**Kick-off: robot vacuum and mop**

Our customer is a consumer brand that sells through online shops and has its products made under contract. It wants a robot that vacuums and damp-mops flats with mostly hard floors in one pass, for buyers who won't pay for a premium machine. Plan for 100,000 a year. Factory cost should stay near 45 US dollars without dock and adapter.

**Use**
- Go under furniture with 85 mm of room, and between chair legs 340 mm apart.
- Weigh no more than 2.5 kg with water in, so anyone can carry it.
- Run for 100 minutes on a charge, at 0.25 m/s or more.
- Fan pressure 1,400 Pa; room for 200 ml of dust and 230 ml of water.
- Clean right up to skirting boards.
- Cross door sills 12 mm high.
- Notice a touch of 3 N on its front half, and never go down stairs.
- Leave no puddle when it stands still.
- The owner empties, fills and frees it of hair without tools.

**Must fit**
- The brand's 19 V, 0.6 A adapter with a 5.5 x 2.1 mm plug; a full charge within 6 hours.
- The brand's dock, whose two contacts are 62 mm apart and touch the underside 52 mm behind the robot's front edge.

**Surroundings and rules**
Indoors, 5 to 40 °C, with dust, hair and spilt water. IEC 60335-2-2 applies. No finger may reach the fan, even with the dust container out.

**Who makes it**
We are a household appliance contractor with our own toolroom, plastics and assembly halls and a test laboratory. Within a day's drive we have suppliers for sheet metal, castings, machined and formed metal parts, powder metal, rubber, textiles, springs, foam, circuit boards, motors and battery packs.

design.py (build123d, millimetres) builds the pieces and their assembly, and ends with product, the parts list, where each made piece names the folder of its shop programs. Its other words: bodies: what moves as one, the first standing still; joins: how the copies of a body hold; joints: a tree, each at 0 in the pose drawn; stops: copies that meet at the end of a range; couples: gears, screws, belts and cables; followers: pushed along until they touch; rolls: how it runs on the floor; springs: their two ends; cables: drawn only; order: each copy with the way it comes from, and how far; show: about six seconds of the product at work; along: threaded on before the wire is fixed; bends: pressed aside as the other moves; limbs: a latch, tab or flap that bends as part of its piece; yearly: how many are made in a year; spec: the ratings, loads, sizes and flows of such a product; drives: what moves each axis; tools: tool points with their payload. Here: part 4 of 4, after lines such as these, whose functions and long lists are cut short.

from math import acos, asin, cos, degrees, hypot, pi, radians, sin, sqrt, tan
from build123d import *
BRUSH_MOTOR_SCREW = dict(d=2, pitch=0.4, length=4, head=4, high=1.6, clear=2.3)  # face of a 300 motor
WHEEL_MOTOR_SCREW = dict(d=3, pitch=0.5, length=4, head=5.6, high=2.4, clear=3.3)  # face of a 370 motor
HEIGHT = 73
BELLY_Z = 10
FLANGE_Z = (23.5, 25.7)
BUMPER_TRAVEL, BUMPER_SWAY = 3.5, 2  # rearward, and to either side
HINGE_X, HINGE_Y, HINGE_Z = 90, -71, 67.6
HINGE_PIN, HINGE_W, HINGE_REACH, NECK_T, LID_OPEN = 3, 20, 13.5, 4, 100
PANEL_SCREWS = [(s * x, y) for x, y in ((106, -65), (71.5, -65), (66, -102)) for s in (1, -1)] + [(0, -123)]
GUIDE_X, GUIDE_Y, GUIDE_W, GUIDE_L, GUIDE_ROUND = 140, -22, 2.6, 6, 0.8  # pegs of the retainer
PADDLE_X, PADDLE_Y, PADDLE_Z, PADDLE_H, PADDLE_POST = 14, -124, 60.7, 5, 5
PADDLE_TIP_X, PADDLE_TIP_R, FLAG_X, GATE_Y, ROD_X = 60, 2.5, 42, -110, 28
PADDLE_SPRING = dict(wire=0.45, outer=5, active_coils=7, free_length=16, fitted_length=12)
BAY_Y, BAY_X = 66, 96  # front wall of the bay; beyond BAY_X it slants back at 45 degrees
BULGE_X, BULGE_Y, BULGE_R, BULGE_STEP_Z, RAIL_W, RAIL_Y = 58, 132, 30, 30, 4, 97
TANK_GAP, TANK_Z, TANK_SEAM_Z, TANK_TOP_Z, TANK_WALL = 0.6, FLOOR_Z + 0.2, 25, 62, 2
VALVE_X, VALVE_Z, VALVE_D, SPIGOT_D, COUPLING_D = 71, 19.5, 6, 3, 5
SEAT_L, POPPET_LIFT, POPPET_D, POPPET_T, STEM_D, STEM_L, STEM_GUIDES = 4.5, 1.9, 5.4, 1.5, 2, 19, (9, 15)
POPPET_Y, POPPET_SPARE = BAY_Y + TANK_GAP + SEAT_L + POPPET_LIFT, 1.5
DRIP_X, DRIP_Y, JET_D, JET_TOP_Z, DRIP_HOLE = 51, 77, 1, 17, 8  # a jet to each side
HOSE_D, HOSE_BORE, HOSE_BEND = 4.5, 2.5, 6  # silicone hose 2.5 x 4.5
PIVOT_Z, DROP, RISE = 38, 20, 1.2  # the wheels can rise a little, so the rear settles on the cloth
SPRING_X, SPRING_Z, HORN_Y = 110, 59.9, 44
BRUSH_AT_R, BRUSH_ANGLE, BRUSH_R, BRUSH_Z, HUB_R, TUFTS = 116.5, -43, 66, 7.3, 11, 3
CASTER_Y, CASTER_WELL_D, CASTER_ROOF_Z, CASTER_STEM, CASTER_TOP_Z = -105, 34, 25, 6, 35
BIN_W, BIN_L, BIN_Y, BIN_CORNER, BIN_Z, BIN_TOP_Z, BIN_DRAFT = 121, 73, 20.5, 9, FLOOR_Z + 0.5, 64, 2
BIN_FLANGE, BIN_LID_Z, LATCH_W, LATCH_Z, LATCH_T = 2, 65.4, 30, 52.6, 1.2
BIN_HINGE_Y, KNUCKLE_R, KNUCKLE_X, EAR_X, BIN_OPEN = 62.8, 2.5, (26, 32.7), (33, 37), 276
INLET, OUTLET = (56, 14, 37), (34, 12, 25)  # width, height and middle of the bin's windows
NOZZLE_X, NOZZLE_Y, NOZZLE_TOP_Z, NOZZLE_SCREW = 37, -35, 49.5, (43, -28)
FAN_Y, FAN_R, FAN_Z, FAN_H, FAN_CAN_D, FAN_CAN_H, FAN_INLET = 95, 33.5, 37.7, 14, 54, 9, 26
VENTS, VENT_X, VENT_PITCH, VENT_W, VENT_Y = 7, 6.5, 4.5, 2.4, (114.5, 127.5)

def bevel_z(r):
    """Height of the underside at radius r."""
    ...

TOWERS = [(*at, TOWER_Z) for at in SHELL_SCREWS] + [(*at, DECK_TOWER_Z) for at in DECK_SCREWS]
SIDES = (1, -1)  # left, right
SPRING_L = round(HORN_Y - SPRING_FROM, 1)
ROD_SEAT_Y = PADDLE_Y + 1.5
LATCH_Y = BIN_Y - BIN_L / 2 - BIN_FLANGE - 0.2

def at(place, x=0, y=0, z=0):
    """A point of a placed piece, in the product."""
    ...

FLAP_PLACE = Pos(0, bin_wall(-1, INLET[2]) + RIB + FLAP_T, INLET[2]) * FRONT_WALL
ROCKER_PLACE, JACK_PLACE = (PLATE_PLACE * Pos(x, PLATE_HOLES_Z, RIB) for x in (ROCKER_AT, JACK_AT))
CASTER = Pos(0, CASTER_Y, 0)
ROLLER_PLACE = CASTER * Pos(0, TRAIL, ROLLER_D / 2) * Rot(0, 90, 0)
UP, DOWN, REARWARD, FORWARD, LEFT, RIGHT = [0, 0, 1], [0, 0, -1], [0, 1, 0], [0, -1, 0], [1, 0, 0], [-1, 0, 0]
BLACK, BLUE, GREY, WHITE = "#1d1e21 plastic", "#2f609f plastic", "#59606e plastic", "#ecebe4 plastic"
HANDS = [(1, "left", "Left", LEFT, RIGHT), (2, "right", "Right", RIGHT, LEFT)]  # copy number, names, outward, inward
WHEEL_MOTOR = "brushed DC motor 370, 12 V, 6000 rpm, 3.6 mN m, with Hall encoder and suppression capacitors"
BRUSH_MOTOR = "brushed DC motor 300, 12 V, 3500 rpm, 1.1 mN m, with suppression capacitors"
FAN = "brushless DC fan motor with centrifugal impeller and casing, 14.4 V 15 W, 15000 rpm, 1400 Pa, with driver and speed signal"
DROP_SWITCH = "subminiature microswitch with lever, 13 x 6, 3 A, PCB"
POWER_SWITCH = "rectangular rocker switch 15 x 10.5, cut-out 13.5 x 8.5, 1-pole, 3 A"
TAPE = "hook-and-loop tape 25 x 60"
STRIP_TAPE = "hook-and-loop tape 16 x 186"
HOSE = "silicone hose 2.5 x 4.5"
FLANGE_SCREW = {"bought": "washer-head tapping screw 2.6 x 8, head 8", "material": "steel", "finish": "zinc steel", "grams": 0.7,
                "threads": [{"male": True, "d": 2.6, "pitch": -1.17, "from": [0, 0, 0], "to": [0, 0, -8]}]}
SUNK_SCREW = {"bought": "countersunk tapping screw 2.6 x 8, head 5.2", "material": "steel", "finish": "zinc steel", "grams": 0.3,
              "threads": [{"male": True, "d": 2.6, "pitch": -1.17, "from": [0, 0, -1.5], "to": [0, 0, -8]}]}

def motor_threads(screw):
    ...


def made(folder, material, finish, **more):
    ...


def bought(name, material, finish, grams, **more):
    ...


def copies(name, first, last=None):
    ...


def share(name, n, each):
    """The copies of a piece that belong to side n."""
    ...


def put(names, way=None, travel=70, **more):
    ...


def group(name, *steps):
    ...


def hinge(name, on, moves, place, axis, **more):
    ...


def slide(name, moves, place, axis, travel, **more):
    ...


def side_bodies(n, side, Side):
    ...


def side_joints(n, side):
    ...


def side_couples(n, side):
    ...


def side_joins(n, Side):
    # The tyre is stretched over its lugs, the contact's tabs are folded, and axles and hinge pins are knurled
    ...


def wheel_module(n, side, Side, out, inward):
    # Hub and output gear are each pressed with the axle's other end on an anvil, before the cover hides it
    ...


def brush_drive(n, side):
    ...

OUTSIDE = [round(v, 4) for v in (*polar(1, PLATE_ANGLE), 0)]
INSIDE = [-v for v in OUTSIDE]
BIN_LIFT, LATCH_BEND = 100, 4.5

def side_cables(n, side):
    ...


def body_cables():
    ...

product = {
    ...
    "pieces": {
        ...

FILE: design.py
        "Lid": made("lid", "PC", "clear blue"),
        "Front panel": made("front_panel", "ABS", "#7c9bd3 plastic"),
        "Button pad": made("button_pad", "silicone", "#6b7068 plastic"),
        "Bumper": made("bumper", "ABS", BLUE),
        "Bumper window": made("window", "PC", "#202020 plastic"),  # black to the eye, clear to infrared
        "Cushion strip": made("cushion_strip", "rubber EPDM", "black rubber"),
        "Bumper retainer": made("retainer", "ABS", BLACK),
        "Bumper paddle": made("paddle", "acetal (POM)", BLACK),
        "Paddle spring": made("paddle_spring", "stainless steel 304", "stainless steel"),
        "Left gear case": made("left_gear_case", "ABS", GREY),
        "Left gear cover": made("left_gear_cover", "acetal (POM)", GREY),
        "Right gear case": made("right_gear_case", "ABS", GREY),
        "Right gear cover": made("right_gear_cover", "acetal (POM)", GREY),
        "Motor pinion": made("motor_pinion", "sintered bronze", "bronze"),
        "Step gear": made("step_gear", "acetal (POM)", WHITE),
        "Output gear": made("output_gear", "acetal (POM)", WHITE),
        "Axle": made("axle", "cold-heading steel C10C", "zinc steel"),
        "Wheel hub": made("wheel_hub", "ABS", GREY),
        "Tyre": made("tyre", "rubber NR", "#4a4f5a rubber"),
        "Motor strap": made("motor_strap", "acetal (POM)", BLACK),
        "Pivot strap": made("pivot_strap", "acetal (POM)", BLACK),
        "Wheel spring": made("wheel_spring", "spring steel", "steel"),
        "Brush gear case": made("brush_case", "PA6", BLACK),
        "Brush gear cover": made("brush_cover", "ABS", BLACK),
        "Brush spindle gear": made("brush_spindle", "acetal (POM)", WHITE),
        "Brush step gear": made("brush_step_gear", "acetal (POM)", WHITE),
        "Side brush hub": made("brush_hub", "PP", GREY),
        "Caster fork": made("caster_fork", "acetal (POM)", BLACK),
        "Caster roller": made("caster_roller", "PA6", GREY),
        "Bin hinge pin": made("knurled_pin", "cold-heading steel C10C", "zinc steel"),
        "Suction nozzle": made("nozzle", "ABS", GREY),
        "Scraper": made("scraper", "rubber NR", "black rubber"),
        "Inlet gasket": made("inlet_gasket", "foam", "black foam"),  # all seals are soft closed-cell sponge, about 30 kPa at a quarter's squeeze
        "Outlet gasket": made("outlet_gasket", "foam", "black foam"),
        "Fan gasket": made("fan_gasket", "foam", "black foam"),
        "Bin lid gasket": made("lid_gasket", "foam", "black foam"),
        "Dust bin": made("dust_bin", "ABS", GREY),
        "Bin lid": made("bin_lid", "ABS", "#757e90 plastic"),
        "Inlet flap": made("inlet_flap", "rubber NR", "black rubber"),
        "Filter frame": made("filter_frame", "ABS", WHITE),
        "Filter seal": made("filter_seal", "foam", "black foam"),
        "Foam filter": made("foam_filter", "foam", "black foam"),  # open-cell
        "Fan duct": made("fan_duct", "ABS", BLACK),
        "Tank base": made("tank_base", "ABS", "clear blue"),
        "Tank top": made("tank_top", "ABS", "clear blue"),
        "Fill plug": made("fill_plug", "silicone", "#d5dcea plastic"),
        "Valve seat": made("valve_seat", "silicone", WHITE),
        "Valve poppet": made("poppet", "acetal (POM)", WHITE),
        "Poppet spring": made("poppet_spring", "stainless steel 304", "stainless steel"),
        "Water coupling": made("coupling", "acetal (POM)", WHITE),
        "Tank catch": made("tank_catch", "acetal (POM)", BLACK, flexible=True),
        "Mop plate": made("mop_plate", "ABS", BLACK),
        "Mop cloth": made("mop_cloth", "fabric", "#62aee6 fabric"),  # microfibre
        "Battery pad": made("battery_pad", "foam", "black foam"),
        "Battery cover": made("battery_cover", "ABS", BLACK),
        "Switch plate": made("switch_plate", "ABS", BLACK),
        "Charging contact": made("contact", "brass C260", "nickel", set=True),
        "Cliff lens": made("cliff_lens", "PC", "clear"),
        "Main board": made("main_board", "FR4", "green"),
        "Cliff sensor board": made("cliff_board", "FR4", "green"),
        "Obstacle sensor board": made("eye_board", "FR4", "green"),
        "Wheel motor": bought(WHEEL_MOTOR, "steel", "zinc steel", 52, threads=motor_threads(WHEEL_MOTOR_SCREW)),
        "Wheel motor rotor": bought(WHEEL_MOTOR, "steel", "steel", 4),
        "Brush motor": bought(BRUSH_MOTOR, "steel", "zinc steel", 21.6, threads=motor_threads(BRUSH_MOTOR_SCREW)),
        "Brush motor rotor": bought(BRUSH_MOTOR, "steel", "steel", 0.5),
        "Suction fan": bought(FAN, "PBT-GF30", "#6f7684 plastic", 110),
        "Fan impeller": bought(FAN, "PBT-GF30", GREY, 12),
        "Water pump": bought("micro diaphragm water pump 12 V 1 W, with strainer and check valves", "acetal (POM)", WHITE, 14),
        **{f"{use} hose": bought(HOSE, "silicone", "clear", grams, tube=HOSE_D) for use, grams in (("Inlet", 0.2), ("Outlet", 0.5), ("Near jet", 0.15), ("Far jet", 2.3))},
        "Hose tee": bought("barbed tee for hose of 2.5 bore", "PP", WHITE, 0.2),
        "Battery pack": bought("lithium-ion battery pack 4 x 18650, 14.4 V 2.5 Ah, with protection board, thermistor and 3-pole socket", "PVC", "#2a62c9 plastic", 200),
        "Pleated filter": bought("pleated HEPA filter element 109.4 x 42.7 x 8.5", "paper", "white", 6),
        "Bristle tuft": bought("nylon bristle tuft, 52 long", "PA6", "#3c352f plastic", 0.4),
        "Hook tape": bought(TAPE, "fabric", "black fabric", 0.5),
        "Loop tape": bought(TAPE, "fabric", "white fabric", 0.5),
        "Hook strip": bought(STRIP_TAPE, "fabric", "black fabric", 1),
        "Loop strip": bought(STRIP_TAPE, "fabric", "white fabric", 1),
        "Drop switch": bought(DROP_SWITCH, "pbt", BLACK, 0.5),
        "Drop switch lever": bought(DROP_SWITCH, "stainless steel 301", "stainless steel", 0.1),
        "Drop switch terminals": bought(DROP_SWITCH, "brass", "silver-plated", 0.07),
        "Power switch": bought(POWER_SWITCH, "pa66", BLACK, 1.4),
        "Power switch rocker": bought(POWER_SWITCH, "pa66", BLACK, 0.5),
        "Charging jack": {"bought": "JACK 5.5x2.1"},
        "Jack nut": bought("panel nut M8 x 1", "brass", "nickel", 0.8, threads=[{"male": False, "d": 8, "pitch": 1, "from": [0, 0, 0], "to": [0, 0, 2]}]),
        "Axle bush": bought("sintered bronze bush 5 x 9 x 8", "sintered bronze", "bronze", 2.3),
        "Lid magnet": {"bought": "MAGNET 6x2"},
        **{f"{use} pin": {"bought": "ISO2338 2x18"} for use in ("Gear", "Caster")},
        "Brush gear pin": {"bought": "ISO2338 2x12"},
        "Drop switch screw": {"bought": "TAPPING 2x10"},
        **{f"{use} screw": {"bought": "TAPPING 2.6x8"} for use in ("Shell", "Strap", "Brush drive", "Fan", "Pump", "Board")},
        **{f"{use} screw": SUNK_SCREW for use in ("Nozzle", "Battery cover")},
        **{f"{use} screw": {"bought": "TAPPING 2.2x6.5"} for use in ("Panel", "Retainer", "Gearbox", "Brush cover", "Catch", "Mop plate", "Cliff sensor", "Obstacle sensor")},
        "Wheel motor screw": {"bought": "ISO7045 M3x4"},  # the motors' screws have a dry locking patch
        "Brush motor screw": {"bought": "ISO7045 M2x4"},
        "Paddle screw": FLANGE_SCREW,
        "Caster screw": FLANGE_SCREW,
    },
    "bodies": {
        "frame": ["Chassis-1"],
        **{name: parts for n, side, Side, *_ in HANDS for name, parts in side_bodies(n, side, Side).items()},
        "caster fork": ["Caster fork-1", "Caster pin-1", "Caster screw-1"],
        "caster roller": ["Caster roller-1"],
        "impeller": ["Fan impeller-1"],
        "bumper": ["Bumper-1", "Bumper window-1", "Cushion strip-1", "Bumper retainer-1", *copies("Retainer screw", 1, 4)],
        "lid": ["Lid-1", "Lid magnet-2"],
        # The filter lifts out of the bin, the fill plug pulls out of the tank and the cloth peels off
        "bin": ["Dust bin-1", *copies("Bin hinge pin", 1, 2), "Inlet flap-1", "Filter frame-1", "Filter seal-1", "Foam filter-1", "Pleated filter-1"],
        "bin lid": ["Bin lid-1", "Bin lid gasket-1"],
        "tank": ["Tank base-1", "Tank top-1", "Fill plug-1", "Valve seat-1", "Mop plate-1", *copies("Mop plate screw", 1, 2), "Mop cloth-1", *copies("Hook tape", 1, 2), *copies("Loop tape", 1, 2),
                 "Hook strip-1", "Loop strip-1"],
        "poppet": ["Valve poppet-1"],
        "rocker": ["Power switch rocker-1"],
    },
    "joins": [
        *[j for n, _, Side, *_ in HANDS for j in side_joins(n, Side)],
        ["Lid magnet-1", "Deck-1", "glue"], ["Lid magnet-2", "Lid-1", "glue"], ["Bumper window-1", "Bumper-1", "glue"], ["Cushion strip-1", "Bumper-1", "glue"],
        ["Caster pin-1", "Caster fork-1", "snap"], ["Scraper-1", "Suction nozzle-1", "glue"], ["Inlet gasket-1", "Suction nozzle-1", "glue"], ["Outlet gasket-1", "Fan duct-1", "glue"],
        ["Fan gasket-1", "Fan duct-1", "glue"], ["Bin lid gasket-1", "Bin lid-1", "glue"], ["Filter seal-1", "Filter frame-1", "glue"], ["Inlet flap-1", "Dust bin-1", "glue"],
        ["Fan duct-1", "Chassis-1", "glue"], ["Pleated filter-1", "Filter frame-1", "glue"], ["Foam filter-1", "Filter frame-1", "press"],  # the pleats are potted all round
        ["Hook strip-1", "Mop plate-1", "glue"], ["Loop strip-1", "Mop cloth-1", "sew"],
        ["Tank top-1", "Tank base-1", "weld"], ["Fill plug-1", "Tank top-1", "press"], ["Valve seat-1", "Tank base-1", "press"],  # the weld is ultrasonic; its ridge is drawn before it melts
        # The coupling is also turned in behind a rib, and the hoses are stretched over their spigots
        ["Water coupling-1", "Chassis-1", "press"], ["Inlet hose-1", "Water coupling-1", "press"], ["Inlet hose-1", "Water pump-1", "press"], ["Outlet hose-1", "Water pump-1", "press"],
        *[[f"{use} hose-1", "Hose tee-1", "press"] for use in ("Outlet", "Near jet", "Far jet")], *[[f"{use} hose-1", "Chassis-1", "press"] for use in ("Near jet", "Far jet")],
        ["Battery pad-1", "Chassis-1", "glue"], ["Power switch-1", "Switch plate-1", "snap"],
    ],
    "joints": [
        *[j for n, side, *_ in HANDS for j in side_joints(n, side)],
        hinge("caster swivel", "frame", "caster fork", at(CASTER, 0, 0, CASTER_ROOF_Z + 4), UP),
        hinge("caster roll", "caster fork", "caster roller", at(ROLLER_PLACE), LEFT),
        hinge("fan", "frame", "impeller", (0, FAN_Y, FAN_Z + FAN_H), UP),
        slide("bumper", "bumper", (0, GUIDE_Y, FLANGE_Z[1]), REARWARD, BUMPER_TRAVEL),  # it also gives to either side, so one paddle trips first on a glancing hit
        hinge("lid", "frame", "lid", (0, HINGE_Y, HINGE_Z), LEFT, range=[0, LID_OPEN], holds_by="hand"),  # two magnets keep it shut, and it stands open 12 degrees past centre
        slide("bin", "bin", (0, BIN_Y, BIN_TOP_Z), UP, BIN_LIFT, comes_out=True, holds_by="hand", after={"lid": LID_OPEN}),  # its weight and its gaskets keep it in
        hinge("bin lid", "bin", "bin lid", (0, BIN_HINGE_Y, BIN_LID_Z), RIGHT, range=[0, BIN_OPEN], holds_by=["Bin lid-1", "Dust bin-1"], after={"lid": LID_OPEN, "bin": BIN_LIFT, "bin latch": LATCH_BEND}),
        slide("tank", "tank", (0, BULGE_Y, TANK_SEAM_Z), REARWARD, 90, comes_out=True, holds_by=["Tank catch-1", "Tank base-1"]),
        slide("poppet", "poppet", (VALVE_X, POPPET_Y + STEM_GUIDES[0], VALVE_Z), FORWARD, POPPET_LIFT, on="tank", range=[-POPPET_SPARE, POPPET_LIFT]),
        hinge("power switch", "frame", "rocker", at(ROCKER_PLACE, 0, 0, 0.75), UP, range=[0, 22], holds_by=["Power switch rocker-1", "Power switch-1"]),
    ],
    "stops": [
        *[{"joint": f"{side} suspension", "at": end, "between": [f"{Side} gear case-1", "Chassis-1"]} for _, side, Side, *_ in HANDS for end in (-RISE, DROP)],
        *[{"joint": "bumper", "at": end, "between": ["Bumper retainer-1", "Chassis-1"]} for end in (0, BUMPER_TRAVEL)],
        {"joint": "lid", "at": 0, "between": ["Lid-1", "Top shell-1"]}, {"joint": "lid", "at": LID_OPEN, "between": ["Lid-1", "Front panel-1"]},
        {"joint": "bin", "at": 0, "between": ["Dust bin-1", "Chassis-1"]}, {"joint": "bin lid", "at": BIN_OPEN, "between": ["Bin lid-1", "Dust bin-1"]},
        {"joint": "tank", "at": 0, "between": ["Tank base-1", "Chassis-1"]},
        {"joint": "poppet", "at": POPPET_LIFT, "between": ["Valve poppet-1", "Valve seat-1"]}, {"joint": "poppet", "at": -POPPET_SPARE, "between": ["Valve poppet-1", "Tank base-1"]},
    ],
    "couples": [c for n, side, *_ in HANDS for c in side_couples(n, side)],
    "followers": [f for n, side, Side, *_ in HANDS for f in ({"joint": f"{side} paddle", "between": [f"Bumper paddle-{n}", "Bumper-1"], "toward": -1},
                                                             {"joint": f"{side} drop lever", "between": [f"Drop switch lever-{n}", f"{Side} gear case-1"], "toward": -1})]
                 + [{"joint": "poppet", "between": ["Valve poppet-1", "Water coupling-1"], "toward": 1}],
    "springs": [spring for (n, side, *_), s in zip(HANDS, SIDES) for spring in (
        {"copy": f"Wheel spring-{n}", "from": [f"{side} arm", [s * SPRING_X, HORN_Y - SPRING_L, SPRING_Z]], "to": ["frame", [s * SPRING_X, HORN_Y, SPRING_Z]]},
        {"copy": f"Paddle spring-{n}", "from": [f"{side} paddle", [s * ROD_X, ROD_SEAT_Y, PADDLE_Z]], "to": ["frame", [s * ROD_X, ROD_SEAT_Y + PADDLE_SPRING["fitted_length"], PADDLE_Z]]})]
               + [{"copy": "Poppet spring-1", "from": ["poppet", [VALVE_X, POPPET_Y + POPPET_T, VALVE_Z]], "to": ["tank", [VALVE_X, POPPET_Y + STEM_GUIDES[0], VALVE_Z]]}],
    "cables": [*body_cables(), *[c for n, side, *_ in HANDS for c in side_cables(n, side)]],
    "bends": [[catch, "Tank base-1"] for catch in copies("Tank catch", 1, 2)],
    "limbs": [{"name": "flap", "of": "Inlet flap-1", "box": [[-40, -20, -1], [40, INLET[1] / 2 + 2, 1]], "at": at(FLAP_PLACE, 0, INLET[1] / 2 + 2), "axis": LEFT, "range": [0, 70]},
              {"name": "bin latch", "of": "Bin lid-1", "box": [[-LATCH_W, LATCH_Y - 3, LATCH_Z - 4], [LATCH_W, LATCH_Y + 1.5, BIN_LID_Z - 0.1]], "at": [0, LATCH_Y - LATCH_T / 2, BIN_LID_Z], "axis": RIGHT, "range": [0, LATCH_BEND]}],
    "rolls": {"along": FORWARD, "wheels": [["left wheel", "Tyre-1"], ["right wheel", "Tyre-2"], ["caster roll", "Caster roller-1"]]},
    "drives": [
        *[{"joint": f"{side} wheel", "by": [f"Wheel motor-{n}", f"Wheel motor rotor-{n}"], "rated": 0.17, "peak": 0.4, "speed": 540} for n, side, *_ in HANDS],
        *[{"joint": f"{side} brush", "by": [f"Brush motor-{n}", f"Brush motor rotor-{n}"], "rated": 0.02, "peak": 0.05, "speed": 900} for n, side, *_ in HANDS],
        {"joint": "fan", "by": ["Suction fan-1", "Fan impeller-1"], "rated": 0.007, "peak": 0.012, "speed": 90000},
    ],
    "tools": [{"on": "Tank base-1", "at": [0, BULGE_Y + 8, TANK_SEAM_Z], "payload_kg": 0.23}],
    "order": [
        put("Chassis-1"), put(copies("Charging contact", 1, 2), DOWN), put(copies("Cliff lens", 1, 6), UP), put(copies("Cliff sensor board", 1, 3), UP), put(copies("Cliff sensor screw", 1, 3), UP),
        *[put([f"Drop switch-{n}", f"Drop switch lever-{n}", f"Drop switch terminals-{n}"], UP) for n in (1, 2)], put(copies("Drop switch screw", 1, 2), UP),
        group("roller", put("Caster roller-1"), put("Caster pin-1", LEFT)), group("caster", put("Caster fork-1"), put("@roller", DOWN)), put("@caster", DOWN), put("Caster screw-1", UP),
        *[step for n, side, *_ in HANDS for step in brush_drive(n, side)], put(copies("Brush drive screw", 1, 4), UP),
        *[step for hand in HANDS for step in wheel_module(*hand)], put(copies("Motor strap", 1, 2) + copies("Pivot strap", 1, 2), UP), put(copies("Strap screw", 1, 8), UP), put(copies("Wheel spring", 1, 2), UP),
        group("nozzle", put("Suction nozzle-1"), put("Scraper-1", REARWARD, 20)), put("@nozzle", DOWN), put(copies("Nozzle screw", 1, 2), DOWN), put("Inlet gasket-1", REARWARD, 20),
        put(copies("Tank catch", 1, 2), DOWN), put(copies("Catch screw", 1, 2), DOWN),
        put("Water coupling-1", path=[[0, -12, 0], [0, 0, 60]], turn={"at": [VALVE_X, BAY_Y, VALVE_Z], "axis": REARWARD, "angle": 90}),
        put("Inlet hose-1", path=[[0, -6, 0], [0, 0, 60]]), put("Water pump-1", path=[[0, -4.6, 0], [0, 0, 60]]), put("Pump screw-1", UP), put("Near jet hose-1", UP), put("Hose tee-1", UP),
        put("Outlet hose-1", in_place="threaded"), put("Far jet hose-1", in_place="threaded"),  # these two are bent and pushed onto their spigots
        group("duct", put("Fan duct-1"), put("Outlet gasket-1", FORWARD, 20), put("Fan gasket-1", UP)), put("@duct", UP), put(["Suction fan-1", "Fan impeller-1"], UP), put(copies("Fan screw", 1, 4), UP),
        group("switch plate", put("Switch plate-1"), put(["Power switch-1", "Power switch rocker-1"], OUTSIDE, 30), put("Charging jack-1", OUTSIDE, 30), put("Jack nut-1", INSIDE, 30)), put("@switch plate", UP),
        put(copies("Obstacle sensor board", 1, 3), UP), put(copies("Obstacle sensor screw", 1, 6), UP), put("Main board-1", UP), put(copies("Board screw", 1, 4), UP),
        group("filter", put("Filter frame-1"), put("Pleated filter-1", FORWARD, 20), put("Foam filter-1", FORWARD, 20), put("Filter seal-1", REARWARD, 20)), group("bin lid", put("Bin lid-1"), put("Bin lid gasket-1", DOWN)),
        group("bin", put("Dust bin-1"), put("Inlet flap-1", path=[[0, 10, 0], [0, 0, 50]]), put("@filter", UP), put("@bin lid", path=[[0, -1.1, 0], [0, 0, 30]]),
              put("Bin hinge pin-1", LEFT), put("Bin hinge pin-2", RIGHT)), put("@bin", UP),
        group("lid", put("Lid-1"), put("Lid magnet-2", DOWN)),
        group("top", put("Top shell-1"), put("Deck-1", UP), put("Lid magnet-1", UP), put("@lid", UP), put("Button pad-1", UP), put("Front panel-1", UP), put(copies("Panel screw", 1, len(PANEL_SCREWS)), DOWN),
              *[step for n in (1, 2) for step in (group(f"paddle {n}", put(f"Bumper paddle-{n}"), put(f"Paddle spring-{n}", REARWARD, 20)), put(f"@paddle {n}", DOWN))], put(copies("Paddle screw", 1, 2), DOWN)),
        put("@top", UP), put(copies("Shell screw", 1, len(TOWERS)), DOWN),
        group("bumper", put("Bumper-1"), put("Bumper window-1", FORWARD, 150), put("Cushion strip-1", FORWARD, 150)), put("@bumper", FORWARD, 160), put("Bumper retainer-1", DOWN), put(copies("Retainer screw", 1, 4), DOWN),
        put("Battery pad-1", DOWN), put("Battery pack-1", DOWN), put("Battery cover-1", DOWN), put(copies("Battery cover screw", 1, 2), DOWN),
        group("cloth", put("Mop cloth-1"), put([*copies("Loop tape", 1, 2), "Loop strip-1"], UP)), group("poppet", put("Valve poppet-1"), put("Poppet spring-1", REARWARD, 25)),
        group("tank", put("Tank base-1"), put("@poppet", FORWARD, 40), put("Valve seat-1", FORWARD, 20), put("Tank top-1", UP), put("Fill plug-1", UP), put("Mop plate-1", DOWN), put(copies("Mop plate screw", 1, 2), DOWN),
              put([*copies("Hook tape", 1, 2), "Hook strip-1"], DOWN), put("@cloth", DOWN)), put("@tank", REARWARD, 110),
        # Each hub is moulded over its tufts, and not pushed onto them
        *[step for n, side, *_ in HANDS for step in (group(f"{side} side brush", put(share("Bristle tuft", n, TUFTS)), put(f"Side brush hub-{n}", DOWN)), put(f"@{side} side brush", DOWN))],
    ],
    "show": [
        {"move": {"roll": 250, "left brush": 1080, "right brush": 1080, "fan": 7200}, "seconds": 2, "steady": True},
        {"move": {"bumper": BUMPER_TRAVEL}, "seconds": 0.3},
        {"move": {"roll": 100, "bumper": 0, "caster swivel": 180, "left brush": 1800, "right brush": 1800, "fan": 12000}, "seconds": 1.2},
        {"move": {"lid": LID_OPEN, "tank": 70}, "seconds": 1},
        {"move": {"bin": 60}, "seconds": 0.8},
        {"move": {"bin": 0, "tank": 0}, "seconds": 0.7},
        {"move": {"lid": 0}, "seconds": 0.6},
    ],
    "spec": {"size": [300, 300, HEIGHT], "grams": 2000, "volts": 14.4, "watts": 21, "run_hours": 1.67, "flows": [
        {"of": "air", "bar": 0.014, "in": [0, NOZZLE_Y + 8, BELLY_Z], "out": [VENT_X, sum(VENT_Y) / 2, bevel_z(sum(VENT_Y) / 2) + 0.5], "open": {"flap": 70}},
        *[{"of": "water", "bar": 0.2, "in": [VALVE_X + 8, BAY_Y + 12, VALVE_Z], "out": [s * DRIP_X, DRIP_Y, BELLY_Z + 1], "bore": JET_D} for s in SIDES]]},
}
